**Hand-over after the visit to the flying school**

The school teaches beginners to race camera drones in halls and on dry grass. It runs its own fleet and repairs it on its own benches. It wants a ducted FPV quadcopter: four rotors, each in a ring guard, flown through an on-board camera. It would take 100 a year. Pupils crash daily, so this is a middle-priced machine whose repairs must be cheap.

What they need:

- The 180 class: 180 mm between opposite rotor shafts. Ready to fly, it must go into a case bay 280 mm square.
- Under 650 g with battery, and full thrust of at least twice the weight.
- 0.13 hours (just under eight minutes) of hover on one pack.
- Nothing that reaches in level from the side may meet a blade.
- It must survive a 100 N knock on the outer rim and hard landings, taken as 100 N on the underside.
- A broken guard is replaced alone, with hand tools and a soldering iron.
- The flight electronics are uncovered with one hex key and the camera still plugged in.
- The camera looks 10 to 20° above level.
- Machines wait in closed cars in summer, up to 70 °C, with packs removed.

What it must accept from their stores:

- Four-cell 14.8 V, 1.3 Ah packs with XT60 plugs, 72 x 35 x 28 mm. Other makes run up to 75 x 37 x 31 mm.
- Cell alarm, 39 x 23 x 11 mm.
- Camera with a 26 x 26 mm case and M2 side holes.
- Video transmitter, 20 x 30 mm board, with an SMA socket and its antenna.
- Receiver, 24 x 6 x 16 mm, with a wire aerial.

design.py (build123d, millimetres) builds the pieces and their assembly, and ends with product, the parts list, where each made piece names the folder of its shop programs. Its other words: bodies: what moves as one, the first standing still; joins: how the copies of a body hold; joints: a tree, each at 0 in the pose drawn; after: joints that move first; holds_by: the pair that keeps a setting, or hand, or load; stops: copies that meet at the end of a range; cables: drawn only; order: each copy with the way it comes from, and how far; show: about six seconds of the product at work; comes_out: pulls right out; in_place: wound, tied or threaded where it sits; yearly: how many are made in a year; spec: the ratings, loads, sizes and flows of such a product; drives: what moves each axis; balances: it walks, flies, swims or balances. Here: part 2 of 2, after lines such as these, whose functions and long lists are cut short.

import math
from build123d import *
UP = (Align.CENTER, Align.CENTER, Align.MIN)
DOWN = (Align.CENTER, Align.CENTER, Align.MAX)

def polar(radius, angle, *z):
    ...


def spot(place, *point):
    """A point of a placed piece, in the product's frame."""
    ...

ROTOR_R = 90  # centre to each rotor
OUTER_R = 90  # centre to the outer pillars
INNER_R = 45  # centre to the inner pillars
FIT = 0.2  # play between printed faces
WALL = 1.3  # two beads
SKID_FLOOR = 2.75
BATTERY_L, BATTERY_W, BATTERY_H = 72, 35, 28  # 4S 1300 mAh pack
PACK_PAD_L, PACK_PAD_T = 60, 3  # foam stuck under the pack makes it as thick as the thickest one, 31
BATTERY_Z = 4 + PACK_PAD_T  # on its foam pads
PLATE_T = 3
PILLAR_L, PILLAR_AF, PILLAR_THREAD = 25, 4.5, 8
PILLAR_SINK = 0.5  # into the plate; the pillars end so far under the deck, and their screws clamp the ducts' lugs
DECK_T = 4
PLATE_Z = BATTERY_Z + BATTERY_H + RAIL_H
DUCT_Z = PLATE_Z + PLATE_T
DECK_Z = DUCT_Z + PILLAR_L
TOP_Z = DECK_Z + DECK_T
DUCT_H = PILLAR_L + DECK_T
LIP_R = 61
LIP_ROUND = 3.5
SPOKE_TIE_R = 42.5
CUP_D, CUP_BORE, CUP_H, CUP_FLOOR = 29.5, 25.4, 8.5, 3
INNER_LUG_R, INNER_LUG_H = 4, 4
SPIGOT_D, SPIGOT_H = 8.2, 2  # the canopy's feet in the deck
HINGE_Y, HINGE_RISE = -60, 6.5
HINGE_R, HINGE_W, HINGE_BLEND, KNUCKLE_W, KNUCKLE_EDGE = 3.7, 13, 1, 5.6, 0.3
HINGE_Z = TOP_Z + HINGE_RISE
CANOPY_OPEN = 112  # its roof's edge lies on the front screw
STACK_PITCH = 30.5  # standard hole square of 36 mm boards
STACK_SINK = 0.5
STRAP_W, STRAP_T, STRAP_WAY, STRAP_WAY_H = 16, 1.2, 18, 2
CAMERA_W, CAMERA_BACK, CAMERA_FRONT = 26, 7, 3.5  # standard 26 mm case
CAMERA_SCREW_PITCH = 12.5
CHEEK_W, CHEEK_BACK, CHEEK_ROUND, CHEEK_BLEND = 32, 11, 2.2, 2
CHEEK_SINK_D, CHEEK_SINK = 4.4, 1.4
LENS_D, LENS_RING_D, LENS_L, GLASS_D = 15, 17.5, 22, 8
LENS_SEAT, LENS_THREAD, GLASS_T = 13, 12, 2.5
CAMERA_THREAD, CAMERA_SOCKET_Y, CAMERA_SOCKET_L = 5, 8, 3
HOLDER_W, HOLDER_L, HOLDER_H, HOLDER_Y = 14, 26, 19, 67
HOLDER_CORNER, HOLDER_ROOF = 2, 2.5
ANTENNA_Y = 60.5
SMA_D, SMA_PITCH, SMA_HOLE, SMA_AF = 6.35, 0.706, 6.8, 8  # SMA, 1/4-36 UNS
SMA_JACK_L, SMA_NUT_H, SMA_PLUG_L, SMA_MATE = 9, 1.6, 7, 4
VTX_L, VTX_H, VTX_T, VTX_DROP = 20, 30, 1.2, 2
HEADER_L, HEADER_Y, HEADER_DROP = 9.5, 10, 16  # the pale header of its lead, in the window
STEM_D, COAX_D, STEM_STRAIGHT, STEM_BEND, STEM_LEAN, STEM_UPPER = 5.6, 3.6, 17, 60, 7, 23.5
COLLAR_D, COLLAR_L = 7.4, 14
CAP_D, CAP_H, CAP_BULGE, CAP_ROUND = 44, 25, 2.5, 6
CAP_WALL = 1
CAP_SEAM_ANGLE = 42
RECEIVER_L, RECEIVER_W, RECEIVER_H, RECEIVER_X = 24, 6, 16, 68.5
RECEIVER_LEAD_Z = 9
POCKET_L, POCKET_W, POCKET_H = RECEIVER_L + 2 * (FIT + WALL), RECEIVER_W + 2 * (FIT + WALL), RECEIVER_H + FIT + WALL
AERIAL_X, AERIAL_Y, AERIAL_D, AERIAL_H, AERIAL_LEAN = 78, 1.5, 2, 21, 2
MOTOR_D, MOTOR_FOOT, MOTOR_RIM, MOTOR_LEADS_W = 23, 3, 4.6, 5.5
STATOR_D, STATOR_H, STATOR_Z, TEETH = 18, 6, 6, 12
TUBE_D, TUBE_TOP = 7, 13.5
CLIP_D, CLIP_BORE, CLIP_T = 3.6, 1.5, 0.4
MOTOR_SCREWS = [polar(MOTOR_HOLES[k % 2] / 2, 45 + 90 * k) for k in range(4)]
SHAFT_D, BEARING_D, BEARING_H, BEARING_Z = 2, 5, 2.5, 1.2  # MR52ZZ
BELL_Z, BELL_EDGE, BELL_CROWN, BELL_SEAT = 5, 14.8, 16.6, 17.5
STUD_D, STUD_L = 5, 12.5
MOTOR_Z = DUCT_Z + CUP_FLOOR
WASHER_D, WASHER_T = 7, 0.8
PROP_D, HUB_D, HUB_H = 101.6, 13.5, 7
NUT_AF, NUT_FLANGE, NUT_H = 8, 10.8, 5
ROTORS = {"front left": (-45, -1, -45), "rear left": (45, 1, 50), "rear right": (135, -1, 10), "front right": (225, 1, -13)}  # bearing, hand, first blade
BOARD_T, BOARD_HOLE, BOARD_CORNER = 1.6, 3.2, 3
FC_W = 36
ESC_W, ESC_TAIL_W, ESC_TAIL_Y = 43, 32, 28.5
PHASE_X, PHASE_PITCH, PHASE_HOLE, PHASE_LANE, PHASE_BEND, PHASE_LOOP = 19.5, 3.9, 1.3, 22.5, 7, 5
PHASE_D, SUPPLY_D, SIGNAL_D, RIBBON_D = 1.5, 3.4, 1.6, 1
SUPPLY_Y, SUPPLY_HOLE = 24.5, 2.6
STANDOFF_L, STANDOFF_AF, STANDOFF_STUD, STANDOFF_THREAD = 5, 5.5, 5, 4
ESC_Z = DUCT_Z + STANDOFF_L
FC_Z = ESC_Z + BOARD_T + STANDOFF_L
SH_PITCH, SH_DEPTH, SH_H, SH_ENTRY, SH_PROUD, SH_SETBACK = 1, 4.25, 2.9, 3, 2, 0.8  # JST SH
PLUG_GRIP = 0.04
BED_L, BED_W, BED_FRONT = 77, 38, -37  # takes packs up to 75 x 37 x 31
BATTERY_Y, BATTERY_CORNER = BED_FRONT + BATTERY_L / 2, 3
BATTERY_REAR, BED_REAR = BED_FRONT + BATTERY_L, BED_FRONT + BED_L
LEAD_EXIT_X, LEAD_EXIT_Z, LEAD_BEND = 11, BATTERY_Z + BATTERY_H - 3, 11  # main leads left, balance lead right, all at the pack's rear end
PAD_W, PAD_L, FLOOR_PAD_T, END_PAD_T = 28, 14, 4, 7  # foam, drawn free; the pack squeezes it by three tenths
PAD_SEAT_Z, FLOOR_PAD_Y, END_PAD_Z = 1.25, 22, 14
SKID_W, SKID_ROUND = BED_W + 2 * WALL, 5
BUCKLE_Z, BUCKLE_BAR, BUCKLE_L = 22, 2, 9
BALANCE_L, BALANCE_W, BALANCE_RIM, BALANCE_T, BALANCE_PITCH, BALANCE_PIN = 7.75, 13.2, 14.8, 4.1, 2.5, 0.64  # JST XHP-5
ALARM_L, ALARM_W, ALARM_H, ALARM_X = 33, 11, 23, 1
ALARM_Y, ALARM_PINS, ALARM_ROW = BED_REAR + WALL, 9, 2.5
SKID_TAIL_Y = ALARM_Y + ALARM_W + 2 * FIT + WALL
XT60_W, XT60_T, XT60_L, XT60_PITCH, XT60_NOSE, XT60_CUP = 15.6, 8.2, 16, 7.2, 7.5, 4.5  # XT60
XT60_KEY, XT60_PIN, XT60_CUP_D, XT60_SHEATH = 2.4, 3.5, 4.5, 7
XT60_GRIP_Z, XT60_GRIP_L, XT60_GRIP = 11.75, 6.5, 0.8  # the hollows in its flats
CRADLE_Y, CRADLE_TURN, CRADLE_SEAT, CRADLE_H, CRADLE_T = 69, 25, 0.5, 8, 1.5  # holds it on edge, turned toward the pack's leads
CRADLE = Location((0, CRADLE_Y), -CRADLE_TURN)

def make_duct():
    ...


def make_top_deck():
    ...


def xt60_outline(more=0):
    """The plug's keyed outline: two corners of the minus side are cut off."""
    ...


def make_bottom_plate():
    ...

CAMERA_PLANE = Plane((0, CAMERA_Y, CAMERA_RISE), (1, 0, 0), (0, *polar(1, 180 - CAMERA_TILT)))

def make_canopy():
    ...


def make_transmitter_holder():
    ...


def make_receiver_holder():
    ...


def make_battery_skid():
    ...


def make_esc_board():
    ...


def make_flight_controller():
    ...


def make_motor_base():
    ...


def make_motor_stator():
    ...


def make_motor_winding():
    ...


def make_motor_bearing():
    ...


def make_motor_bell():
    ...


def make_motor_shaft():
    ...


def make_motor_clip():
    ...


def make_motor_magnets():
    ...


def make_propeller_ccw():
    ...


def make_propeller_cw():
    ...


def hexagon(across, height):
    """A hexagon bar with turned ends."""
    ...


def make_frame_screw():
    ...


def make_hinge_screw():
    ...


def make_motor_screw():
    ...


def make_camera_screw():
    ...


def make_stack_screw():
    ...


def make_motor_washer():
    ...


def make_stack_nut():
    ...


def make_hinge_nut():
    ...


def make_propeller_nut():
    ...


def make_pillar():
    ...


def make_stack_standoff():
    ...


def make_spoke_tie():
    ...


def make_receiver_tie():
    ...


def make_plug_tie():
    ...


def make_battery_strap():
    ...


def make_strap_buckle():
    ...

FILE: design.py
# Bought: camera, radio units, antenna
def make_camera():
    with BuildPart() as camera:
        with BuildSketch(Plane.XY.offset(-CAMERA_BACK)):
            RectangleRounded(CAMERA_W, CAMERA_W, 2)
        extrude(amount=CAMERA_BACK + CAMERA_FRONT)
        Cylinder(LENS_D / 2 + 0.5, LENS_SEAT, align=UP)
        with Locations((0, 0, -CAMERA_BACK + 2)):  # room of the sensor board
            Box(CAMERA_W - 10, CAMERA_W - 4, CAMERA_BACK, align=UP, mode=Mode.SUBTRACT)
        Cylinder(LENS_THREAD / 2, LENS_SEAT, align=UP, mode=Mode.SUBTRACT)
        with Locations((0, CAMERA_SOCKET_Y, -CAMERA_BACK)):
            Box(7, 3.5, CAMERA_SOCKET_L, align=DOWN)
        with GridLocations(CAMERA_W, CAMERA_SCREW_PITCH / 2, 2, 3):
            Cylinder(1, 2 * CAMERA_THREAD, rotation=(0, 90, 0), mode=Mode.SUBTRACT)
    return camera.part


def make_camera_lens():
    with BuildPart() as lens:
        with Locations((0, 0, LENS_SEAT)):
            Cylinder(LENS_D / 2, LENS_L - LENS_SEAT, align=UP)
            chamfer(lens.edges().group_by(Axis.Z)[-1], 0.6)
            Cylinder(LENS_RING_D / 2, LENS_L - LENS_SEAT - 3, align=UP)  # focusing ring
            Cylinder(LENS_THREAD / 2, LENS_SEAT - 3, align=DOWN)  # M12 x 0.5
        with Locations((0, 0, LENS_L)):
            Cone(GLASS_D / 2 - 0.5, GLASS_D / 2 + 1.2, 1, align=DOWN, mode=Mode.SUBTRACT)
        with Locations((0, 0, LENS_L - 1)):  # the glass lies behind the rim
            Cylinder(GLASS_D / 2, GLASS_T - 0.5, align=DOWN, mode=Mode.SUBTRACT)
    return lens.part


def make_camera_glass():
    with BuildPart() as glass:
        with BuildSketch(Plane.XZ):
            with BuildLine():
                Polyline((0, GLASS_T), (0, 0), (GLASS_D / 2, 0), (GLASS_D / 2, GLASS_T - 0.8))
                TangentArc((0, GLASS_T), (GLASS_D / 2, GLASS_T - 0.8), tangent=(1, 0))
            make_face()
        revolve(axis=Axis.Z)
    return glass.part


def make_video_transmitter():
    """Its origin is the face of the SMA socket that lies under the holder's roof."""
    with BuildPart() as vtx:
        with Locations((0, VTX_L / 2 - SMA_AF / 2, -VTX_DROP)):
            Box(VTX_T, VTX_L, VTX_H, align=DOWN)
            with Locations((VTX_T / 2 + 1.25, 0, -5)):  # shield can
                Box(2.5, VTX_L - 2, VTX_H - 7, align=DOWN)
            with Locations((-VTX_T / 2 - 1, 4, -2), (-VTX_T / 2 - 1, -4, -5)):  # channel switch and choke
                Box(2, 6, 6, align=DOWN)
    return vtx.part


def make_transmitter_header():  # with the plug of its lead
    with BuildPart() as header:
        Box(SH_H, SH_DEPTH, HEADER_L, align=(Align.CENTER, Align.MIN, Align.CENTER))
    return header.part


def make_transmitter_socket():
    with BuildPart() as jack:
        Cylinder(SMA_D / 2, SMA_JACK_L, align=UP)
        chamfer(jack.edges().group_by(Axis.Z)[-1], 0.4)
        Box(SMA_AF, SMA_AF, VTX_DROP, align=DOWN)
    return jack.part


def make_socket_nut():
    with BuildPart() as nut:
        add(hexagon(SMA_AF, SMA_NUT_H))
        Hole(SMA_D / 2)
    return nut.part


def make_antenna_plug():
    """It seats on the socket's end, clear of the nut."""
    with BuildPart() as plug:
        Cylinder(SMA_AF / 2 - 0.2, SMA_PLUG_L, align=UP)
        with Locations((0, 0, SMA_PLUG_L - 5)):
            add(hexagon(SMA_AF, 5))
        Cylinder(SMA_D / 2, SMA_MATE, align=UP, mode=Mode.SUBTRACT)
    return plug.part


STEM_END = Pos(0, STEM_BEND, STEM_STRAIGHT) * Rot(-STEM_LEAN, 0, 0) * Pos(0, -STEM_BEND, STEM_UPPER)


def make_antenna_stem():
    with BuildPart() as stem:
        with BuildLine(Plane.YZ):
            Line((0, 0), (0, STEM_STRAIGHT))
            bend = CenterArc((STEM_BEND, STEM_STRAIGHT), STEM_BEND, 180, -STEM_LEAN)
            Line(bend @ 1, bend @ 1 + (bend % 1) * STEM_UPPER)
        with BuildSketch():
            Circle(STEM_D / 2)
        sweep()
        with BuildSketch(Plane.XZ):  # the sleeve swells over the crimp
            Polygon((0, 0), (COLLAR_D / 2, 0), (COLLAR_D / 2, 3), (STEM_D / 2 - 0.2, 6), (0, 6), align=None)
        revolve(axis=Axis.Z)
        with Locations(STEM_END):  # and over the neck of the cap
            Cylinder(COLLAR_D / 2, COLLAR_L, align=DOWN)
    return stem.part


def make_antenna_cap():
    """One of two like halves; its origin is the stem's end."""
    with BuildPart() as cap:
        for inset, mode in ((0, Mode.ADD), (CAP_WALL, Mode.SUBTRACT)):
            with BuildSketch(Plane.XZ) as barrel:
                with BuildLine():
                    foot, top = (CAP_D / 2 - CAP_BULGE - inset, inset), (CAP_D / 2 - CAP_BULGE - inset, CAP_H - inset)
                    Polyline(top, (0, CAP_H - inset), (0, inset), foot)
                    ThreePointArc(foot, (CAP_D / 2 - inset, CAP_H / 2), top)
                make_face()
                fillet(barrel.vertices().filter_by(lambda v: v.X > CAP_D / 4), CAP_ROUND - inset)
            revolve(axis=Axis.Z, revolution_arc=180, mode=mode)
        Cylinder(COAX_D / 2, 2 * CAP_WALL, align=UP, mode=Mode.SUBTRACT)
    return cap.part


def make_antenna_element():
    """Three wire lobes on the end of the coaxial cable."""
    reach, low, high = CAP_D / 2 - 5, 6, CAP_H - 5
    with BuildPart() as element:
        Cylinder(COAX_D / 2, high + 1, align=UP)
        with BuildPart(mode=Mode.PRIVATE) as lobe:
            with BuildLine() as wire:
                Spline((0, 0, low), polar(reach - 3, 5, low), polar(reach, 35, low + 3), polar(reach, 65, high - 3), polar(reach - 3, 95, high), (0, 0, high))
            with BuildSketch(Plane(wire.line @ 0, z_dir=wire.line % 0)):
                Circle(0.5)
            sweep()
        with PolarLocations(0, 3):
            add(lobe.part)
    return element.part


def make_receiver():
    with BuildPart() as receiver:
        Box(RECEIVER_L, RECEIVER_W, RECEIVER_H, align=UP)
        fillet(receiver.edges(), 0.8)
    return receiver.part


def make_receiver_aerial():
    with BuildPart() as aerial:
        with BuildLine(Plane.XZ):
            Spline((0, 0), (AERIAL_LEAN, DECK_T + AERIAL_H), tangents=((0, 1), (0.15, 1)))
        with BuildSketch():
            Circle(AERIAL_D / 2)
        sweep()
    return aerial.part


# Bought: battery, alarm and plugs
def make_battery():
    with BuildPart() as pack:
        with BuildSketch(Plane.XZ):
            RectangleRounded(BATTERY_W, BATTERY_H, BATTERY_CORNER, align=(Align.CENTER, Align.MIN))
        extrude(amount=BATTERY_L / 2, both=True)
        fillet(pack.faces().filter_by(Axis.Y).edges(), 1.5)
    return pack.part


def foam_pad(thickness, length=PAD_L):
    with BuildPart() as pad:
        with BuildSketch():
            RectangleRounded(PAD_W, length, 2)
        extrude(amount=thickness)
    return pad.part


def make_floor_pad():
    return foam_pad(FLOOR_PAD_T)


def make_end_pad():
    return foam_pad(END_PAD_T)


def make_pack_pad():
    return foam_pad(PACK_PAD_T, PACK_PAD_L)


def make_voltage_alarm():
    """Its board's back is on y = 0, and its pins point to -x."""
    with BuildPart() as alarm:
        Box(ALARM_L, BOARD_T, ALARM_H, align=(Align.CENTER, Align.MIN, Align.CENTER))
        with Locations((-ALARM_L / 2, 0)):  # pin header and display
            Box(2, ALARM_ROW + 1.25, ALARM_H, align=(Align.MIN, Align.MIN, Align.CENTER))
            Box(ALARM_L - ALARM_W - 1, ALARM_W - 2, ALARM_H - 9, align=(Align.MIN, Align.MIN, Align.CENTER))
        with BuildSketch(Plane.XZ):  # two buzzers
            with Locations(((ALARM_L - ALARM_H / 2) / 2, 0)), GridLocations(0, ALARM_H / 2, 1, 2):
                Circle(ALARM_H / 4 - 0.25)
        extrude(amount=-ALARM_W)
        with BuildSketch(Plane.YZ.offset(-ALARM_L / 2)):
            with Locations((ALARM_ROW, 0)), GridLocations(0, BALANCE_PITCH, 1, ALARM_PINS):
                Rectangle(BALANCE_PIN, BALANCE_PIN)
        extrude(amount=2 - BALANCE_L)
    return alarm.part


def make_balance_plug():
    with BuildPart() as plug:
        Box(BALANCE_L, BALANCE_T, BALANCE_W, align=(Align.MIN, Align.CENTER, Align.CENTER))
        with Locations((BALANCE_L, 0)):
            Box(1.2, BALANCE_T, BALANCE_RIM, align=(Align.MAX, Align.CENTER, Align.CENTER))
        with Locations(*[(BALANCE_L / 2, -BALANCE_T / 2, side * 2 * BALANCE_PITCH) for side in (-1, 1)]):  # keying ribs
            Box(BALANCE_L, 1.6, 1)
        with BuildSketch(Plane.YZ):
            with GridLocations(0, BALANCE_PITCH, 1, 5):
                Rectangle(BALANCE_PIN - PLUG_GRIP, BALANCE_PIN)
        extrude(amount=BALANCE_L - 1.5, mode=Mode.SUBTRACT)
    return plug.part


def make_power_plug():
    """The aircraft's XT60, mouth down on z = 0, with its pins and solder cups."""
    with BuildPart() as plug:
        extrude(xt60_outline(), XT60_L)
        extrude(xt60_outline(-0.9), XT60_NOSE + FIT, mode=Mode.SUBTRACT)
        with Locations((0, 0, XT60_GRIP_Z)), GridLocations(0, XT60_T, 1, 2):
            Box(XT60_W, 2 * XT60_GRIP, XT60_GRIP_L, mode=Mode.SUBTRACT)
        with Locations((0, 0, 1)), GridLocations(XT60_PITCH, 0, 2, 1):
            Cylinder(XT60_PIN / 2, XT60_L - 1, align=UP)
        with Locations((0, 0, XT60_L)), GridLocations(XT60_PITCH, 0, 2, 1):
            Cylinder(XT60_CUP_D / 2, XT60_CUP, align=UP)
    return plug.part


def make_battery_plug():
    """The battery's XT60, its shoulder on z = 0."""
    with BuildPart() as plug:
        extrude(xt60_outline(), XT60_NOSE - XT60_L)
        extrude(xt60_outline(-0.95), XT60_NOSE)
        with Locations((0, 0, XT60_NOSE - XT60_GRIP_Z)), GridLocations(0, XT60_T, 1, 2):
            Box(XT60_W, 2 * XT60_GRIP, XT60_GRIP_L, mode=Mode.SUBTRACT)
        with GridLocations(XT60_PITCH, 0, 2, 1):
            Cylinder((XT60_PIN - PLUG_GRIP) / 2, XT60_NOSE, align=UP, mode=Mode.SUBTRACT)
            Cylinder(XT60_CUP_D / 2, XT60_L - XT60_NOSE + XT60_CUP, align=DOWN)
    return plug.part


def make_plug_sheath():
    """It covers a plug's solder cups and the ends of its leads."""
    with BuildPart() as sheath:
        extrude(xt60_outline(-0.2), XT60_SHEATH)
        with GridLocations(XT60_PITCH, 0, 2, 1):
            Cylinder(XT60_CUP_D / 2, XT60_CUP + 0.5, align=UP, mode=Mode.SUBTRACT)
            Cylinder(SUPPLY_D / 2 + 0.1, XT60_SHEATH, align=UP, mode=Mode.SUBTRACT)
    return sheath.part


def socket(ways):
    """JST SH side entry; its mouth is on y = 0 and faces -y."""
    with BuildPart() as header:
        Box((ways + 2) * SH_PITCH, SH_DEPTH, SH_H, align=(Align.CENTER, Align.MIN, Align.MIN))
        with Locations((0, 0, SH_H / 2)):
            Box((ways + 0.6) * SH_PITCH, 2 * SH_ENTRY, SH_H - 1, mode=Mode.SUBTRACT)
    return header.part


def plug(ways):
    with BuildPart() as housing:
        Box((ways + 1) * SH_PITCH, SH_PROUD, SH_H - 0.1, align=(Align.CENTER, Align.MAX, Align.CENTER))
        Box((ways + 0.6) * SH_PITCH + PLUG_GRIP, SH_ENTRY, SH_H - 1, align=(Align.CENTER, Align.MIN, Align.CENTER))
    return housing.part


def make_socket_3():
    return socket(3)


def make_socket_4():
    return socket(4)


def make_socket_5():
    return socket(5)


def make_socket_6():
    return socket(6)


def make_plug_3():
    return plug(3)


def make_plug_4():
    return plug(4)


def make_plug_5():
    return plug(5)


def make_plug_6():
    return plug(6)


# Places
DUCTS = [Location(polar(ROTOR_R, bearing, DUCT_Z), bearing + 180) for bearing, _, _ in ROTORS.values()]
MOTORS = [duct * Pos(0, 0, CUP_FLOOR) for duct in DUCTS]
BELLS = [Location(polar(ROTOR_R, bearing, MOTOR_Z), blade) for bearing, _, blade in ROTORS.values()]
PILLARS = [Location(polar(reach, angle, DUCT_Z), angle + 90) for reach in (OUTER_R, INNER_R) for angle in (270, 0, 90, 180)]
POSTS = [(x * STACK_PITCH / 2, y * STACK_PITCH / 2) for x in (-1, 1) for y in (-1, 1)]
FLIP = Rot(180, 0, 0)
CANOPY = Pos(0, 0, TOP_Z)
CAMERA = CANOPY * CAMERA_PLANE.location
CAMERA_SCREWS = [CAMERA * Pos(side * (CHEEK_W / 2 - CHEEK_SINK), level * CAMERA_SCREW_PITCH / 2, 0) * Rot(0, side * 90, 0) for side in (-1, 1) for level in (-1, 1)]
VTX = Pos(0, ANTENNA_Y, TOP_Z + HOLDER_H - HOLDER_ROOF)
VTX_HEADER = VTX * Pos(-(VTX_T + SH_H) / 2, HEADER_Y, -HEADER_DROP)
ANTENNA = VTX * Pos(0, 0, SMA_JACK_L - SMA_MATE)
STEM = ANTENNA * Pos(0, 0, SMA_PLUG_L)
CAPS = [STEM * STEM_END * Rot(0, 0, CAP_SEAM_ANGLE + turn) for turn in (0, 180)]
RECEIVER = Pos(RECEIVER_X, 0, DECK_Z - POCKET_H + WALL)
SOCKETS_6 = [Pos(0, SH_SETBACK - ESC_W / 2, ESC_Z + BOARD_T), Pos(0, SH_SETBACK - FC_W / 2, FC_Z + BOARD_T)]
# The higher the voltage, the smaller the socket, so that no unit's plug enters one that would harm it
SOCKET_5, SOCKET_3, SOCKET_4 = (Rot(0, 0, turn) * SOCKETS_6[1] for turn in (90, 180, 270))  # receiver 3.3 V, transmitter 14.8 V, camera 5 V
XT60 = CRADLE * Plane((0, XT60_GRIP_Z, PLATE_Z - CRADLE_SEAT - XT60_W / 2), (0, 0, 1), (0, -1, 0)).location  # the mouth; plus lies above minus
ALARM = Pos(ALARM_X, ALARM_Y, SKID_FLOOR + ALARM_H / 2)
BALANCE = ALARM * Pos(-ALARM_L / 2, ALARM_ROW, 2 * BALANCE_PITCH) * Rot(0, 0, 180)


def copies(name, count, first=1):
    return [f"{name}-{k}" for k in range(first, first + count)]


def thread(male, d, pitch, start, end):
    return {"male": male, "d": d, "pitch": pitch, "from": list(start), "to": list(end)}


def lead(d, finish, *points):
    """A cable through (place, direction) or (place, direction, body)."""
    return {"d": d, "finish": finish, "through": [[p[2] if len(p) > 2 else "frame", list(p[0]), list(p[1])] for p in points]}


def phase_lead(bearing, lane):
    """From the motor along the thick spoke, round the stack's post, and in a loop round the board's edge into its pad from above."""
    sx, sy = (math.copysign(1, v) for v in polar(1, bearing))
    apart, low, top = lane * (PHASE_D + 0.1), DUCT_Z + 2.2, ESC_Z + BOARD_T
    inward, along, x, pad = (-sx, -sy, 0), (0, -sy, 0), PHASE_LANE + apart, PHASE_PITCH * (1.5 + lane)
    bend_y = PHASE_LANE + PHASE_BEND * (1 - math.sqrt(2))  # where the three leave their bends, side by side
    out, high = x + PHASE_LOOP, top + PHASE_LOOP

    def on_spoke(reach, z):
        return sx * (reach + apart) / math.sqrt(2), sy * (reach - apart) / math.sqrt(2), z

    return lead(PHASE_D, "black rubber", (on_spoke(ROTOR_R - STATOR_D / 2, MOTOR_Z + 1.1), inward), (on_spoke(ROTOR_R - CUP_D / 2, MOTOR_Z + 1.1), inward),
                (on_spoke(ROTOR_R - SPOKE_TIE_R + 6, low), inward), (on_spoke((PHASE_LANE + PHASE_BEND + bend_y) / math.sqrt(2), low), inward),
                ((sx * x, sy * bend_y, low), along), ((sx * x, sy * (pad + PHASE_LOOP), low), along), ((sx * out, sy * pad, low), (sx, 0, 0)),
                ((sx * (out + (high - low) / 2), sy * pad, (low + high) / 2), ABOVE), ((sx * out, sy * pad, high), (-sx, 0, 0)),
                ((sx * (PHASE_X + PHASE_LOOP), sy * pad, high), (-sx, 0, 0)), ((sx * PHASE_X, sy * pad, top), BELOW))


def battery_lead(side, finish):
    """The pack's own lead, 90 long: over the alarm, past the plug with room for a finger, and round into its cup."""
    pin, cup = side * XT60_PITCH / 2, XT60_NOSE - XT60_L - XT60_CUP
    end, wide, x = cup + XT60_CUP - XT60_SHEATH, -2 * LEAD_BEND, LEAD_EXIT_X + side * (SUPPLY_D + 0.2) / 2
    return lead(SUPPLY_D, finish, ((x, BATTERY_REAR, LEAD_EXIT_Z), (0, 1, 0)), ((x + 5, SKID_TAIL_Y - 2, LEAD_EXIT_Z + side), PLUG_WAY),
                (spot(XT60, pin, wide, end), PLUG_WAY), (spot(XT60, pin, wide / 2, end - LEAD_BEND), Plane(XT60).y_dir),
                (spot(XT60, pin, 0, end), PLUG_BACK), (spot(XT60, pin, 0, cup), PLUG_BACK))


def supply_lead(side, finish, past_pillar, heading):
    """From the power plug along the plate's underside, and up through it into the speed controller."""
    pin, bend, ahead = side * XT60_PITCH / 2, 3 * SUPPLY_D, Vector(polar(1, heading, 0))
    return lead(SUPPLY_D, finish, (spot(XT60, pin, 0, XT60_L + XT60_CUP), PLUG_BACK), (spot(XT60, pin, 0, XT60_L + XT60_SHEATH), PLUG_BACK), past_pillar,
                (Vector(pin, SUPPLY_Y, ESC_Z - bend) - ahead * (bend + FIT), ahead), ((pin, SUPPLY_Y, ESC_Z), ABOVE))


def plug_end(place):
    return spot(place, 0, -SH_PROUD, SH_H / 2)


def motor_steps(k):
    motor = [f"Motor {part}-{k}" for part in ("base", "stator", "winding", "bell", "magnets", "shaft", "clip")] + copies("Motor bearing", 2, 2 * k - 1)
    return [{"put": motor, "from": ABOVE, "travel": 40},
            {"put": copies("Motor washer", 4, 4 * k - 3), "from": BELOW, "travel": 10}, {"put": copies("Motor screw", 4, 4 * k - 3), "from": BELOW, "travel": 15},
            {"put": [f"Spoke tie-{k}"], "in_place": "tied"}]


def propeller_of(k):
    return f"Propeller {'CW' if k % 2 else 'CCW'}-{(k + 1) // 2}"


def printed(folder):
    return {"folder": folder, "material": "ABS", "finish": "#f3f4f6 plastic"}


def bought(name, material, finish, grams, **more):
    return {"bought": name, "material": material, "finish": finish, "grams": grams, **more}


ABOVE, BELOW = [0, 0, 1], [0, 0, -1]
LENS_WAY = list(CAMERA_PLANE.z_dir)
PLUG_BACK = list(Plane(XT60).z_dir)
PLUG_WAY = [-v for v in PLUG_BACK]
LEAD_Z = FC_Z + BOARD_T + SH_H / 2
RIBBON_BEND = (FC_Z - ESC_Z) / 2
BALANCE_BEND = (LEAD_EXIT_Z - BALANCE.position.Z) / 2
MOTOR = "brushless outrunner motor 1806, 2500 KV, 14.8 V 12 A, M5 stud"
FPV_CAMERA = "FPV camera 26 x 26, 600 TVL, 5 V 0.4 W, M12 lens"
TRANSMITTER = "video transmitter 5.8 GHz 200 mW, 7 to 24 V 2 W, SMA socket"
LOBE_ANTENNA = "circularly polarised antenna 5.8 GHz, SMA plug"
SATELLITE = "satellite receiver 2.4 GHz, 3.3 V 0.1 W"
XT60_MALE, XT60_FEMALE = "XT60 male connector with sheath, 60 A", "XT60 female connector with sheath, 60 A"
STRAP = "hook-and-loop strap 16 x 200 with buckle"
BLUE = {"material": "aluminium 7075", "finish": "#1668b8 paint"}
UNIT_PLUGS = {3: "Three", 4: "Four", 5: "Five"}
UNSCREWED = 360 * 9  # a canopy screw is free of its pillar after these turns

product = {
    "name": "Ducted FPV quadcopter",
    "yearly": 100,
    "balances": True,
    "pieces": {
        "Duct": printed("duct"), "Top deck": printed("top_deck"), "Bottom plate": printed("bottom_plate"), "Canopy": printed("canopy"),
        "Battery skid": printed("battery_skid"), "Transmitter holder": printed("transmitter_holder"), "Receiver holder": printed("receiver_holder"),
        "Speed controller": {"folder": "speed_controller", "material": "FR4"},
        "Flight controller": {"folder": "flight_controller", "material": "FR4"},
        "Pillar": bought("hexagon standoff M3 x 25, female-female, 4.5 across flats, aluminium", "aluminium", "aluminium", 0.9,
                         threads=[thread(False, 3, 0.5, (0, 0, 0), (0, 0, PILLAR_THREAD)), thread(False, 3, 0.5, (0, 0, PILLAR_L), (0, 0, PILLAR_L - PILLAR_THREAD))]),
        # frame and motor screws have a dry nylon locking patch, as liquid thread lock cracks ABS. Over its drag, the frame's take 0.1 N m (170 N, 5.5 MPa in a sleeve)
        # and the motors' 0.04 N m (100 N, 7 MPa under a washer, on a floor that is printed solid)
        "Frame screw": {"bought": "ISO7380 M3x8", **BLUE},
        "Canopy screw": {"bought": "ISO7380 M3x8", **BLUE},
        "Hinge screw": {"bought": "ISO4762 M3x18", **BLUE},
        "Hinge nut": {"bought": "ISO10511 M3", **BLUE},
        "Motor screw": {"bought": "ISO4762 M2x6", "finish": "blackened steel"},
        "Motor washer": bought("wide nylon washer M2, 2.2 x 7 x 0.8", "nylon", "white plastic", 0.03),
        "Camera screw": {"bought": "ISO7045 M2x6", "finish": "blackened steel"},
        "Stack screw": bought("nylon pan head screw M3 x 6", "nylon", "black plastic", 0.1, threads=[thread(True, 3, 0.5, (0, 0, 0), (0, 0, -6))]),
        "Stack nut": bought("nylon nut M3", "nylon", "black plastic", 0.05, threads=[thread(False, 3, 0.5, (0, 0, 0), (0, 0, 2.4))]),
        "Stack standoff": bought("nylon male-female hexagon standoff M3 x 5 + 5", "nylon", "black plastic", 0.16,
                                 threads=[thread(False, 3, 0.5, (0, 0, 0), (0, 0, STANDOFF_THREAD)), thread(True, 3, 0.5, (0, 0, STANDOFF_L), (0, 0, STANDOFF_L + STANDOFF_STUD))]),
        "Motor base": bought(MOTOR, "aluminium 7075", "black anodised", 3.4, threads=[thread(False, 2, 0.4, (x, y, 0), (x, y, MOTOR_FOOT)) for x, y in MOTOR_SCREWS]),
        "Motor stator": bought(MOTOR, "silicon steel", "#39503f paint", 4.6),
        "Motor winding": bought(MOTOR, "copper", "copper", 3),
        "Motor bearing": bought(MOTOR, "bearing steel", "steel", 0.2),
        "Motor bell": bought(MOTOR, "aluminium and steel", "black anodised", 4.2),
        "Motor magnets": bought(MOTOR, "neodymium", "nickel", 3),
        "Motor shaft": bought(MOTOR, "steel", "steel", 1.6, threads=[thread(True, STUD_D, 0.8, (0, 0, BELL_SEAT), (0, 0, BELL_SEAT + STUD_L))]),
        "Motor clip": bought(MOTOR, "spring steel", "blackened steel", 0.02),
        "Propeller CW": bought("propeller 4 x 4.5 inch, three blades, clockwise", "PC", "#5ea9e6 plastic", 3),
        "Propeller CCW": bought("propeller 4 x 4.5 inch, three blades, counter-clockwise", "PC", "#5ea9e6 plastic", 3),
        "Propeller nut": bought("flanged nylon-insert lock nut M5, low", "steel", "blackened steel", 1.5, threads=[thread(False, STUD_D, 0.8, (0, 0, 0), (0, 0, NUT_H))]),
        "Spoke tie": bought("cable tie 2.5 x 100, nylon, 80 N", "pa66", "#f3f4f6 plastic", 0.2, flexible=True),
        "Receiver tie": bought("cable tie 2.5 x 100, nylon, 80 N", "pa66", "black plastic", 0.3, flexible=True),
        "Plug tie": bought("cable tie 2.5 x 100, nylon, 80 N", "pa66", "black plastic", 0.3, flexible=True),
        "Six-way socket": bought("JST SH header SM06B-SRSS-TB, 1 A", "nylon", "#e8e2cf plastic", 0.15),
        "Six-way plug": bought("JST SH plug SHR-06V-S, 1 A", "nylon", "white plastic", 0.1),
        **{f"{word}-way socket": bought(f"JST SH header SM0{ways}B-SRSS-TB, 1 A", "nylon", "#e8e2cf plastic", 0.1) for ways, word in UNIT_PLUGS.items()},
        **{f"{word}-way plug": bought(f"JST SH plug SHR-0{ways}V-S, 1 A", "nylon", "white plastic", 0.1) for ways, word in UNIT_PLUGS.items()},
        "Power plug": bought(XT60_MALE, "nylon", "#e9b91c plastic", 3.5),
        "Power plug sheath": bought(XT60_MALE, "nylon", "black plastic", 0.5),
        "Battery plug": bought(XT60_FEMALE, "nylon", "#e9b91c plastic", 3.5),
        "Battery plug sheath": bought(XT60_FEMALE, "nylon", "black plastic", 0.5),
        "Balance plug": bought("JST XH plug, five ways", "nylon", "white plastic", 0.4),
        "Camera": bought(FPV_CAMERA, "ABS", "black plastic", 8.5, threads=[thread(False, LENS_THREAD, 0.5, (0, 0, LENS_SEAT), (0, 0, 2))] + [
            thread(False, 2, 0.4, (side * CAMERA_W / 2, level * CAMERA_SCREW_PITCH / 2, 0), (side * (CAMERA_W / 2 - CAMERA_THREAD), level * CAMERA_SCREW_PITCH / 2, 0))
            for side in (-1, 1) for level in (-1, 1)]),
        "Camera lens": bought(FPV_CAMERA, "aluminium", "black anodised", 4, threads=[thread(True, LENS_THREAD, 0.5, (0, 0, LENS_SEAT), (0, 0, 3))]),
        "Camera glass": bought(FPV_CAMERA, "glass", "#141a26 plastic", 0.5),
        "Video transmitter": bought(TRANSMITTER, "FR4", "#2c2a36 plastic", 6.8),
        "Transmitter header": bought(TRANSMITTER, "nylon", "#e8e2cf plastic", 0.2),
        "Transmitter socket": bought(TRANSMITTER, "brass", "brass", 2.5, threads=[thread(True, SMA_D, SMA_PITCH, (0, 0, 1), (0, 0, SMA_JACK_L))]),
        "Socket nut": bought("SMA bulkhead nut 1/4-36, 8 across flats", "brass", "brass", 0.3, threads=[thread(False, SMA_D, SMA_PITCH, (0, 0, 0), (0, 0, SMA_NUT_H))]),
        "Antenna plug": bought(LOBE_ANTENNA, "brass", "brass", 2, threads=[thread(False, SMA_D, SMA_PITCH, (0, 0, 0), (0, 0, SMA_MATE))]),
        "Antenna stem": bought(LOBE_ANTENNA, "coaxial cable in a sleeve", "black plastic", 4.5),
        "Antenna element": bought(LOBE_ANTENNA, "copper", "copper", 2),
        "Antenna cap": bought(LOBE_ANTENNA, "ABS", "#0b3f9e plastic", 2.7),
        "Receiver": bought(SATELLITE, "FR4", "black plastic", 3),
        "Receiver aerial": bought(SATELLITE, "PVC", "#a9b0b8 plastic", 0.2),
        "Battery": bought("lithium polymer battery 4S, 14.8 V 1.3 Ah, 65 C, with balance lead", "lithium polymer", "black plastic", 150),
        "Voltage alarm": bought("low-voltage alarm buzzer for 1 to 8 cells, 39 x 23 x 11", "FR4", "black plastic", 8),
        "Floor pad": bought("self-adhesive EPDM foam pad 28 x 14 x 4", "foam", "black foam", 0.2),
        "End pad": bought("self-adhesive EPDM foam pad 28 x 14 x 7", "foam", "black foam", 0.35),
        "Pack pad": bought("self-adhesive firm EVA foam pad 60 x 28 x 3", "foam", "black foam", 0.7),
        "Battery strap": bought(STRAP, "webbing", "black fabric", 2.5, flexible=True),
        "Strap buckle": bought(STRAP, "acetal", "black plastic", 0.5),
    },
    "bodies": {
        "frame": ["Bottom plate-1"],
        **{f"{name} rotor": [f"Motor {part}-{k}" for part in ("bell", "magnets", "shaft", "clip")] + [f"Propeller nut-{k}", propeller_of(k)]
           for k, name in enumerate(ROTORS, 1)},
        "canopy": ["Canopy-1", "Camera-1", "Camera lens-1", "Camera glass-1", *copies("Camera screw", 4)],
        **{f"canopy screw {k}": [f"Canopy screw-{k}"] for k in (1, 2, 3)},
    },
    "joins": [
        *[[f"Spoke tie-{k}", f"Duct-{k}", "tie"] for k in (1, 2, 3, 4)],
        ["Receiver tie-1", "Top deck-1", "tie"], ["Receiver tie-1", "Receiver holder-1", "tie"],
        ["Battery strap-1", "Bottom plate-1", "tie"], ["Battery strap-1", "Battery skid-1", "tie"],  # closed by its hooks and loops
        ["Plug tie-1", "Bottom plate-1", "tie"], ["Plug tie-1", "Power plug-1", "tie"],
        *[[pad, "Battery skid-1", "glue"] for pad in (*copies("Floor pad", 2), "End pad-1")],
        ["Pack pad-1", "Battery-1", "glue"],
        ["Voltage alarm-1", "Battery skid-1", "glue"],  # double-sided tape on its back
        ["Six-way socket-1", "Speed controller-1", "solder"], ["Six-way socket-2", "Flight controller-1", "solder"],
        *[[f"{word}-way socket-1", "Flight controller-1", "solder"] for word in UNIT_PLUGS.values()],
        ["Battery plug-1", "Power plug-1", "press"], ["Balance plug-1", "Voltage alarm-1", "press"],
        *[[f"Six-way plug-{k}", f"Six-way socket-{k}", "press"] for k in (1, 2)],
        *[[f"{word}-way plug-1", f"{word}-way socket-1", "press"] for word in UNIT_PLUGS.values()],
    ],

    "joints": [
        *[{"name": f"{name} rotor", "type": "hinge", "on": "frame", "moves": f"{name} rotor", "at": list(polar(ROTOR_R, bearing, MOTOR_Z + STATOR_Z)), "axis": ABOVE}
          for name, (bearing, _, _) in ROTORS.items()],
        *[{"name": f"canopy screw {k}", "type": "screw", "on": "frame", "moves": f"canopy screw {k}", "at": spot(place, 0, 0, PILLAR_L - PILLAR_SINK), "axis": ABOVE,
           "pitch": 0.5, "range": [0, UNSCREWED], "comes_out": True} for k, place in enumerate(PILLARS[5:], 1)],
        {"name": "canopy", "type": "hinge", "on": "frame", "moves": "canopy", "at": [0, HINGE_Y, HINGE_Z], "axis": [1, 0, 0], "range": [0, CANOPY_OPEN],
         "after": {f"canopy screw {k}": UNSCREWED for k in (1, 2, 3)}, "holds_by": ["Canopy-1", "Top deck-1"]},
    ],
    "stops": [{"joint": "canopy", "at": 0, "between": ["Canopy-1", "Top deck-1"]}, {"joint": "canopy", "at": CANOPY_OPEN, "between": ["Canopy-1", "Frame screw-9"]}],
    # 3.8 mN m an ampere and 12 A at the peak; 8 A lasting is an estimate. On four cells the flight controller's output limit is set to 75%, which holds a motor to its 12 A:
    # about 22,000 rpm and 4 N at a standstill. The top speed, an estimate too, is reached only as the propeller unloads in a fast run
    "drives": [{"joint": f"{name} rotor", "by": [f"Motor stator-{k}", f"Motor bell-{k}"], "rated": 0.03, "peak": 0.046, "speed": 26000 * 6} for k, name in enumerate(ROTORS, 1)],
    # Rails. VBAT: the pack, 14.8 V (16.8 V full), 48 A at the peak, by the XT60 and 14 AWG leads to the speed controller.
    #   Each motor: a bridge of six MOSFETs (20 A) on the speed controller, three 22 AWG leads in its thick spoke. No brake, no encoder: the bridge reads the back voltage.
    #   Gate drive: 10 V, 0.015 A, from a regulator on the speed controller.
    #   The six-way ribbon takes VBAT (0.3 A, behind a 1 A fuse), ground and the four throttle signals between the boards.
    #   Video transmitter: VBAT, 0.15 A, with video, from the flight controller's rear socket (three ways).
    # 5 V, 1 A, from the flight controller's converter: the camera (0.1 A, right socket, four ways), whose video goes on to the transmitter.
    # 3.3 V from a regulator on each board: 0.1 A for the bridges' processors; 0.3 A for the flight processor, the inertial sensor and the receiver (0.03 A, left socket, five ways).
    # The pack has no fuse or cut-off of its own: the alarm on its balance lead warns of a low cell. Pulling the XT60 cuts all but that alarm.
    # With firmware loaded, the radio's disarm switch or a lost signal stops the motors.
    # The speed controller throttles the motors by its own temperature, from 100 °C.
    "cables": [
        *[phase_lead(bearing, lane) for bearing, _, _ in ROTORS.values() for lane in (-1, 0, 1)],
        battery_lead(1, "red rubber"), battery_lead(-1, "black rubber"),
        supply_lead(1, "red rubber", ((-7.5, 47, PLATE_Z - 3), (0.1, -1, 0.1)), -63), supply_lead(-1, "black rubber", ((-10, 48.5, PLATE_Z - 8), (-0.2, -1, 0.6)), -71),
        lead(RIBBON_D, "red rubber", ((-LEAD_EXIT_X, BATTERY_REAR, LEAD_EXIT_Z), (0, 1, 0)), ((-BED_W / 2, ALARM_Y + ALARM_ROW, LEAD_EXIT_Z), (-1, 0, 0)),  # balance lead, 44 long
             (spot(BALANCE, BALANCE_L + 3, 0, 2 * BALANCE_BEND), (-1, 0, 0)), (spot(BALANCE, BALANCE_L + 3 + BALANCE_BEND, 0, BALANCE_BEND), BELOW),
             (spot(BALANCE, BALANCE_L + 3, 0, 0), (1, 0, 0)), (spot(BALANCE, BALANCE_L, 0, 0), (1, 0, 0))),
        lead(RIBBON_D, "white rubber", (plug_end(SOCKETS_6[0]), (0, -1, 0)), ((0, SH_SETBACK - ESC_W / 2 - SH_PROUD - RIBBON_BEND, LEAD_Z - RIBBON_BEND), ABOVE),
             ((0, SH_SETBACK - ESC_W / 2 - SH_PROUD, LEAD_Z), (0, 1, 0)), (plug_end(SOCKETS_6[1]), (0, 1, 0))),
        lead(SIGNAL_D, "#e07020 rubber", (plug_end(SOCKET_5), (1, 0, 0)), ((INNER_R - 1, INNER_LUG_R + SIGNAL_D, LEAD_Z), (1, 0, 0)),
             (spot(RECEIVER, -RECEIVER_L / 2, 0, RECEIVER_LEAD_Z), (1, 0, 0))),
        lead(SIGNAL_D, "black rubber", (plug_end(SOCKET_3), (0, 1, 0)), ((-INNER_LUG_R - SIGNAL_D, INNER_R - 1, LEAD_Z + 2), (0, 1, 0)),
             (spot(VTX_HEADER, 0, 0, 0), (0, 1, 0))),
        lead(SIGNAL_D, "yellow rubber", (plug_end(SOCKET_4), (-1, 0, 0)), ((-27, 0, LEAD_Z + 7), ABOVE), ((-16, 6, TOP_Z + 26), (1, 0.8, 0.6)),
             ((6, 16, TOP_Z + 31), (1, -0.2, -0.2)), ((16, 2, TOP_Z + 18), (-0.2, -0.6, -1)), ((6, -2, TOP_Z + 6), (-1, 0.6, -0.3)), ((-3, 10.5, TOP_Z + 12), (0, 0.1, 1)),
             (spot(CAMERA, 0, CAMERA_SOCKET_Y, -CAMERA_BACK - CAMERA_SOCKET_L), LENS_WAY, "canopy")),
    ],
    "order": [
        # the four ducts are slid together lying on their lips, and the plate with its pillars is pushed into them before the frame is turned over
        {"put": ["Duct-1"]},
        *[{"put": [f"Duct-{k}"], "from": list(polar(1, bearing, 0)), "travel": 90} for k, (bearing, _, _) in enumerate(ROTORS.values(), 1) if k > 1],
        {"group": "plate", "steps": [
            {"put": ["Bottom plate-1"]},
            {"put": copies("Pillar", 8), "from": ABOVE, "travel": 10},
            {"put": copies("Frame screw", 8), "from": BELOW, "travel": 20},
            {"put": copies("Stack screw", 4), "from": BELOW, "travel": 15},
            {"put": copies("Stack standoff", 4), "from": ABOVE, "travel": 15},
            {"put": ["Power plug-1", "Power plug sheath-1"], "from": BELOW, "travel": 15},  # with its two leads soldered on
            {"put": ["Plug tie-1"], "in_place": "tied"}]},
        {"put": ["@plate"], "from": BELOW, "travel": 35},
        *[step for k in (1, 2, 3, 4) for step in motor_steps(k)],
        {"group": "speed controller", "steps": [{"put": ["Speed controller-1"]}, {"put": ["Six-way socket-1"], "from": ABOVE, "travel": 10},
                                                {"put": ["Six-way plug-1"], "from": [0, -1, 0], "travel": 10}]},
        {"put": ["@speed controller"], "from": ABOVE, "travel": 40},  # its motor and supply leads are soldered now, all from above
        {"put": copies("Stack standoff", 4, 5), "from": ABOVE, "travel": 30},
        {"group": "flight controller", "steps": [{"put": ["Flight controller-1"]}, {"put": ["Six-way socket-2", *[f"{word}-way socket-1" for word in UNIT_PLUGS.values()]], "from": ABOVE, "travel": 10}]},
        {"put": ["@flight controller"], "from": ABOVE, "travel": 30},
        {"put": copies("Stack nut", 4), "from": ABOVE, "travel": 30},
        {"put": ["Six-way plug-2"], "path": [[0, -5, 0], [0, 0, 30]]},
        {"group": "deck", "steps": [
            {"put": ["Top deck-1"]},
            {"put": ["Transmitter holder-1"], "from": BELOW, "travel": 35},
            {"put": ["Video transmitter-1", "Transmitter header-1", "Transmitter socket-1"], "from": BELOW, "travel": 45},
            {"put": ["Socket nut-1"], "from": ABOVE, "travel": 15},
            {"group": "receiver", "steps": [{"put": ["Receiver holder-1"]}, {"put": ["Receiver-1", "Receiver aerial-1"], "from": ABOVE, "travel": 25}]},
            {"put": ["@receiver"], "path": [[0, 0, -6], [-AERIAL_LEAN, 0, -DECK_T - AERIAL_H + 6], [0, 0, -10]]},
            {"put": ["Receiver tie-1"], "in_place": "tied"}]},
        {"put": ["@deck"], "from": ABOVE, "travel": 45},
        {"put": copies("Frame screw", 5, 9), "from": ABOVE, "travel": 45},
        # the short leads of the receiver and the transmitter come down with the deck, and are plugged in through its opening
        *[{"put": [f"{word}-way plug-1"], "path": [list(polar(5, 90 * k, 0)), [0, 0, 30]]} for k, word in enumerate(("Five", "Three", "Four"))],
        {"group": "canopy", "steps": [
            {"put": ["Canopy-1"]},
            {"put": ["Camera-1", "Camera lens-1", "Camera glass-1"], "path": [[-(LENS_L + CHEEK_BACK + 1) * v for v in LENS_WAY], [0, 0, -45]]},
            {"put": copies("Camera screw", 2), "from": [-1, 0, 0], "travel": 12}, {"put": copies("Camera screw", 2, 3), "from": [1, 0, 0], "travel": 12}]},
        {"put": ["@canopy"], "from": ABOVE, "travel": 45},
        {"put": ["Hinge screw-1"], "from": [-1, 0, 0], "travel": 25},
        {"put": ["Hinge nut-1"], "from": [1, 0, 0], "travel": 10},
        {"put": copies("Canopy screw", 3), "from": ABOVE, "travel": 52},
        {"group": "antenna", "steps": [{"put": ["Antenna plug-1", "Antenna stem-1", "Antenna element-1"]},
                                       *[{"put": [f"Antenna cap-{k}"], "from": list(Plane(place).y_dir), "travel": 50} for k, place in enumerate(CAPS, 1)]]},
        {"put": ["@antenna"], "from": ABOVE, "travel": 30},
        {"group": "battery", "steps": [
            {"put": ["Battery skid-1"]},
            {"put": copies("Floor pad", 2), "from": ABOVE, "travel": 43}, {"put": ["End pad-1"], "path": [[0, -10, 0], [0, 0, 38]]},
            {"put": ["Voltage alarm-1"], "from": ABOVE, "travel": 30},
            {"group": "pack", "steps": [{"put": ["Battery-1"]}, {"put": ["Pack pad-1"], "from": BELOW, "travel": 10}]},
            {"put": ["@pack"], "from": ABOVE, "travel": 40},
            {"put": ["Balance plug-1"], "from": [-1, 0, 0], "travel": 10}]},
        {"put": ["@battery"], "from": BELOW, "travel": 30},
        {"put": ["Strap buckle-1"], "from": [1, 0, 0], "travel": 10},  # it comes on the strap's end
        {"put": ["Battery strap-1"], "in_place": "threaded"},  # straight through the saddles under the plate, and back through the buckle
        *[{"put": [propeller_of(k)], "path": [[0, 0, 20], list(polar(120, bearing, 0))]} for k, (bearing, _, _) in enumerate(ROTORS.values(), 1)],
        {"put": copies("Propeller nut", 4), "from": ABOVE, "travel": 15},
        {"put": ["Battery plug-1", "Battery plug sheath-1"], "from": PLUG_WAY, "travel": 20},
    ],
    "show": [
        {"move": {f"canopy screw {k}": UNSCREWED for k in (1, 2, 3)}, "seconds": 0.3},
        {"move": {"canopy": 100}, "seconds": 0.8},
        {"light": True, "seconds": 0.4},
        {"move": {"canopy": 0}, "seconds": 0.7},
        {"move": {f"canopy screw {k}": 0 for k in (1, 2, 3)}, "seconds": 0.3},
        {"move": {f"{name} rotor": hand * 120 for name, (_, hand, _) in ROTORS.items()}, "seconds": 0.7},
        {"move": {f"{name} rotor": hand * 2160 for name, (_, hand, _) in ROTORS.items()}, "seconds": 3.3, "steady": True},
    ],
    "spec": {"grams": 544, "size": [249, 249, None], "volts": 14.8, "watts": 126, "run_hours": 0.13,
             "loads": [*[{"on": f"Motor base-{k}", "newtons": 4, "way": ABOVE} for k in (1, 2, 3, 4)],  # full thrust, an estimate
                       {"on": "Duct-1", "newtons": 100, "way": [-1, 1, 0], "at": list(polar(ROTOR_R + LIP_R, -45, TOP_Z - LIP_ROUND))}]},  # a knock on the lip, an estimate
}

if __name__ == "__main__":
    duct, pillar, frame_screw, standoff = make_duct(), make_pillar(), make_frame_screw(), make_stack_standoff()
    base, stator, winding, bearing = make_motor_base(), make_motor_stator(), make_motor_winding(), make_motor_bearing()
    bell, magnets, shaft, clip = make_motor_bell(), make_motor_magnets(), make_motor_shaft(), make_motor_clip()
    motor_screw, washer, spoke_tie = make_motor_screw(), make_motor_washer(), make_spoke_tie()
    propeller_cw, propeller_ccw, propeller_nut = make_propeller_cw(), make_propeller_ccw(), make_propeller_nut()
    stack_screw, stack_nut, camera_screw, cap = make_stack_screw(), make_stack_nut(), make_camera_screw(), make_antenna_cap()
    socket_6, plug_6, sheath, floor_pad = make_socket_6(), make_plug_6(), make_plug_sheath(), make_floor_pad()
    assembly = Compound(children=[
        Location((0, 0, PLATE_Z)) * make_bottom_plate(),  # Bottom plate-1
        *[place * duct for place in DUCTS],  # Duct
        *[place * Pos(0, 0, -PILLAR_SINK) * pillar for place in PILLARS],  # Pillar
        Location((0, 0, DECK_Z)) * make_top_deck(),  # Top deck-1
        *[place * Pos(0, 0, -PLATE_T) * FLIP * frame_screw for place in PILLARS],  # Frame screw
        *[place * Pos(0, 0, DUCT_H - PILLAR_SINK) * frame_screw for place in PILLARS[:4]],  # Frame screw
        PILLARS[4] * Pos(0, 0, DUCT_H - SPIGOT_H) * frame_screw,  # Frame screw-13
        *[place * Pos(0, 0, DUCT_H) * frame_screw for place in PILLARS[5:]],  # Canopy screw
        *[place * base for place in MOTORS],  # Motor base
        *[place * Pos(0, 0, STATOR_Z) * stator for place in MOTORS],  # Motor stator
        *[place * Pos(0, 0, STATOR_Z) * winding for place in MOTORS],  # Motor winding
        *[place * Pos(0, 0, z) * bearing for place in MOTORS for z in (BEARING_Z, TUBE_TOP - BEARING_H)],  # Motor bearing
        *[place * bell for place in BELLS],  # Motor bell
        *[place * Pos(0, 0, STATOR_Z - 0.5) * magnets for place in BELLS],  # Motor magnets
        *[place * shaft for place in BELLS],  # Motor shaft
        *[place * Pos(0, 0, BEARING_Z - CLIP_T - 0.05) * clip for place in BELLS],  # Motor clip
        *[place * Pos(x, y, -WASHER_T) * washer for place in DUCTS for x, y in MOTOR_SCREWS],  # Motor washer
        *[place * Pos(x, y, -WASHER_T) * FLIP * motor_screw for place in DUCTS for x, y in MOTOR_SCREWS],  # Motor screw
        *[place * Pos(SPOKE_TIE_R, 0, 0) * spoke_tie for place in DUCTS],  # Spoke tie
        *[place * Pos(0, 0, BELL_SEAT) * propeller_cw for place in BELLS[0::2]],  # Propeller CW
        *[place * Pos(0, 0, BELL_SEAT) * propeller_ccw for place in BELLS[1::2]],  # Propeller CCW
        *[place * Pos(0, 0, BELL_SEAT + HUB_H) * propeller_nut for place in BELLS],  # Propeller nut
        *[Pos(x, y, PLATE_Z + STACK_SINK) * FLIP * stack_screw for x, y in POSTS],  # Stack screw
        *[Pos(x, y, z) * standoff for z in (DUCT_Z, ESC_Z + BOARD_T) for x, y in POSTS],  # Stack standoff
        *[Pos(x, y, FC_Z + BOARD_T) * stack_nut for x, y in POSTS],  # Stack nut
        Location((0, 0, ESC_Z)) * make_esc_board(),  # Speed controller-1
        Location((0, 0, FC_Z)) * make_flight_controller(),  # Flight controller-1
        *[place * socket_6 for place in SOCKETS_6],  # Six-way socket
        *[place * Pos(0, 0, SH_H / 2) * plug_6 for place in SOCKETS_6],  # Six-way plug
        SOCKET_3 * make_socket_3(),  # Three-way socket-1
        SOCKET_3 * Pos(0, 0, SH_H / 2) * make_plug_3(),  # Three-way plug-1
        SOCKET_4 * make_socket_4(),  # Four-way socket-1
        SOCKET_4 * Pos(0, 0, SH_H / 2) * make_plug_4(),  # Four-way plug-1
        SOCKET_5 * make_socket_5(),  # Five-way socket-1
        SOCKET_5 * Pos(0, 0, SH_H / 2) * make_plug_5(),  # Five-way plug-1
        XT60 * make_power_plug(),  # Power plug-1
        XT60 * Pos(0, 0, XT60_L) * sheath,  # Power plug sheath-1
        CRADLE * Location((0, 0, PLATE_Z - CRADLE_SEAT - XT60_W), 90) * make_plug_tie(),  # Plug tie-1
        CANOPY * make_canopy(),  # Canopy-1
        Location((-HINGE_W / 2, HINGE_Y, HINGE_Z), (0, -90, 0)) * make_hinge_screw(),  # Hinge screw-1
        Location((HINGE_W / 2, HINGE_Y, HINGE_Z), (0, 90, 0)) * make_hinge_nut(),  # Hinge nut-1
        CAMERA * make_camera(),  # Camera-1
        CAMERA * make_camera_lens(),  # Camera lens-1
        CAMERA * Pos(0, 0, LENS_L - GLASS_T - 0.5) * make_camera_glass(),  # Camera glass-1
        *[place * camera_screw for place in CAMERA_SCREWS],  # Camera screw
        Location((0, HOLDER_Y, DECK_Z)) * make_transmitter_holder(),  # Transmitter holder-1
        VTX * make_video_transmitter(),  # Video transmitter-1
        VTX_HEADER * make_transmitter_header(),  # Transmitter header-1
        VTX * make_transmitter_socket(),  # Transmitter socket-1
        VTX * Pos(0, 0, HOLDER_ROOF) * make_socket_nut(),  # Socket nut-1
        ANTENNA * make_antenna_plug(),  # Antenna plug-1
        STEM * make_antenna_stem(),  # Antenna stem-1
        STEM * STEM_END * make_antenna_element(),  # Antenna element-1
        *[place * cap for place in CAPS],  # Antenna cap
        RECEIVER * Pos(0, 0, -WALL) * make_receiver_holder(),  # Receiver holder-1
        RECEIVER * make_receiver(),  # Receiver-1
        RECEIVER * Pos(AERIAL_X - RECEIVER_X, AERIAL_Y, RECEIVER_H) * make_receiver_aerial(),  # Receiver aerial-1
        RECEIVER * Pos(0, 0, -WALL) * make_receiver_tie(),  # Receiver tie-1
        Location((0, 0, 0)) * make_battery_skid(),  # Battery skid-1
        *[Pos(0, BATTERY_Y + side * FLOOR_PAD_Y, PAD_SEAT_Z) * floor_pad for side in (-1, 1)],  # Floor pad
        Location((0, BED_REAR, END_PAD_Z), (90, 0, 0)) * make_end_pad(),  # End pad-1
        Location((0, BATTERY_Y, BATTERY_Z)) * make_battery(),  # Battery-1
        Location((0, BATTERY_Y, BATTERY_Z - PACK_PAD_T)) * make_pack_pad(),  # Pack pad-1
        XT60 * make_battery_plug(),  # Battery plug-1
        XT60 * Pos(0, 0, XT60_NOSE - XT60_L) * FLIP * sheath,  # Battery plug sheath-1
        ALARM * make_voltage_alarm(),  # Voltage alarm-1
        BALANCE * make_balance_plug(),  # Balance plug-1
        Location((0, 0, 0)) * make_battery_strap(),  # Battery strap-1
        Location((SKID_W / 2 + STRAP_T, 0, BUCKLE_Z + (BUCKLE_L - BUCKLE_BAR) / 2)) * make_strap_buckle(),  # Strap buckle-1
    ])
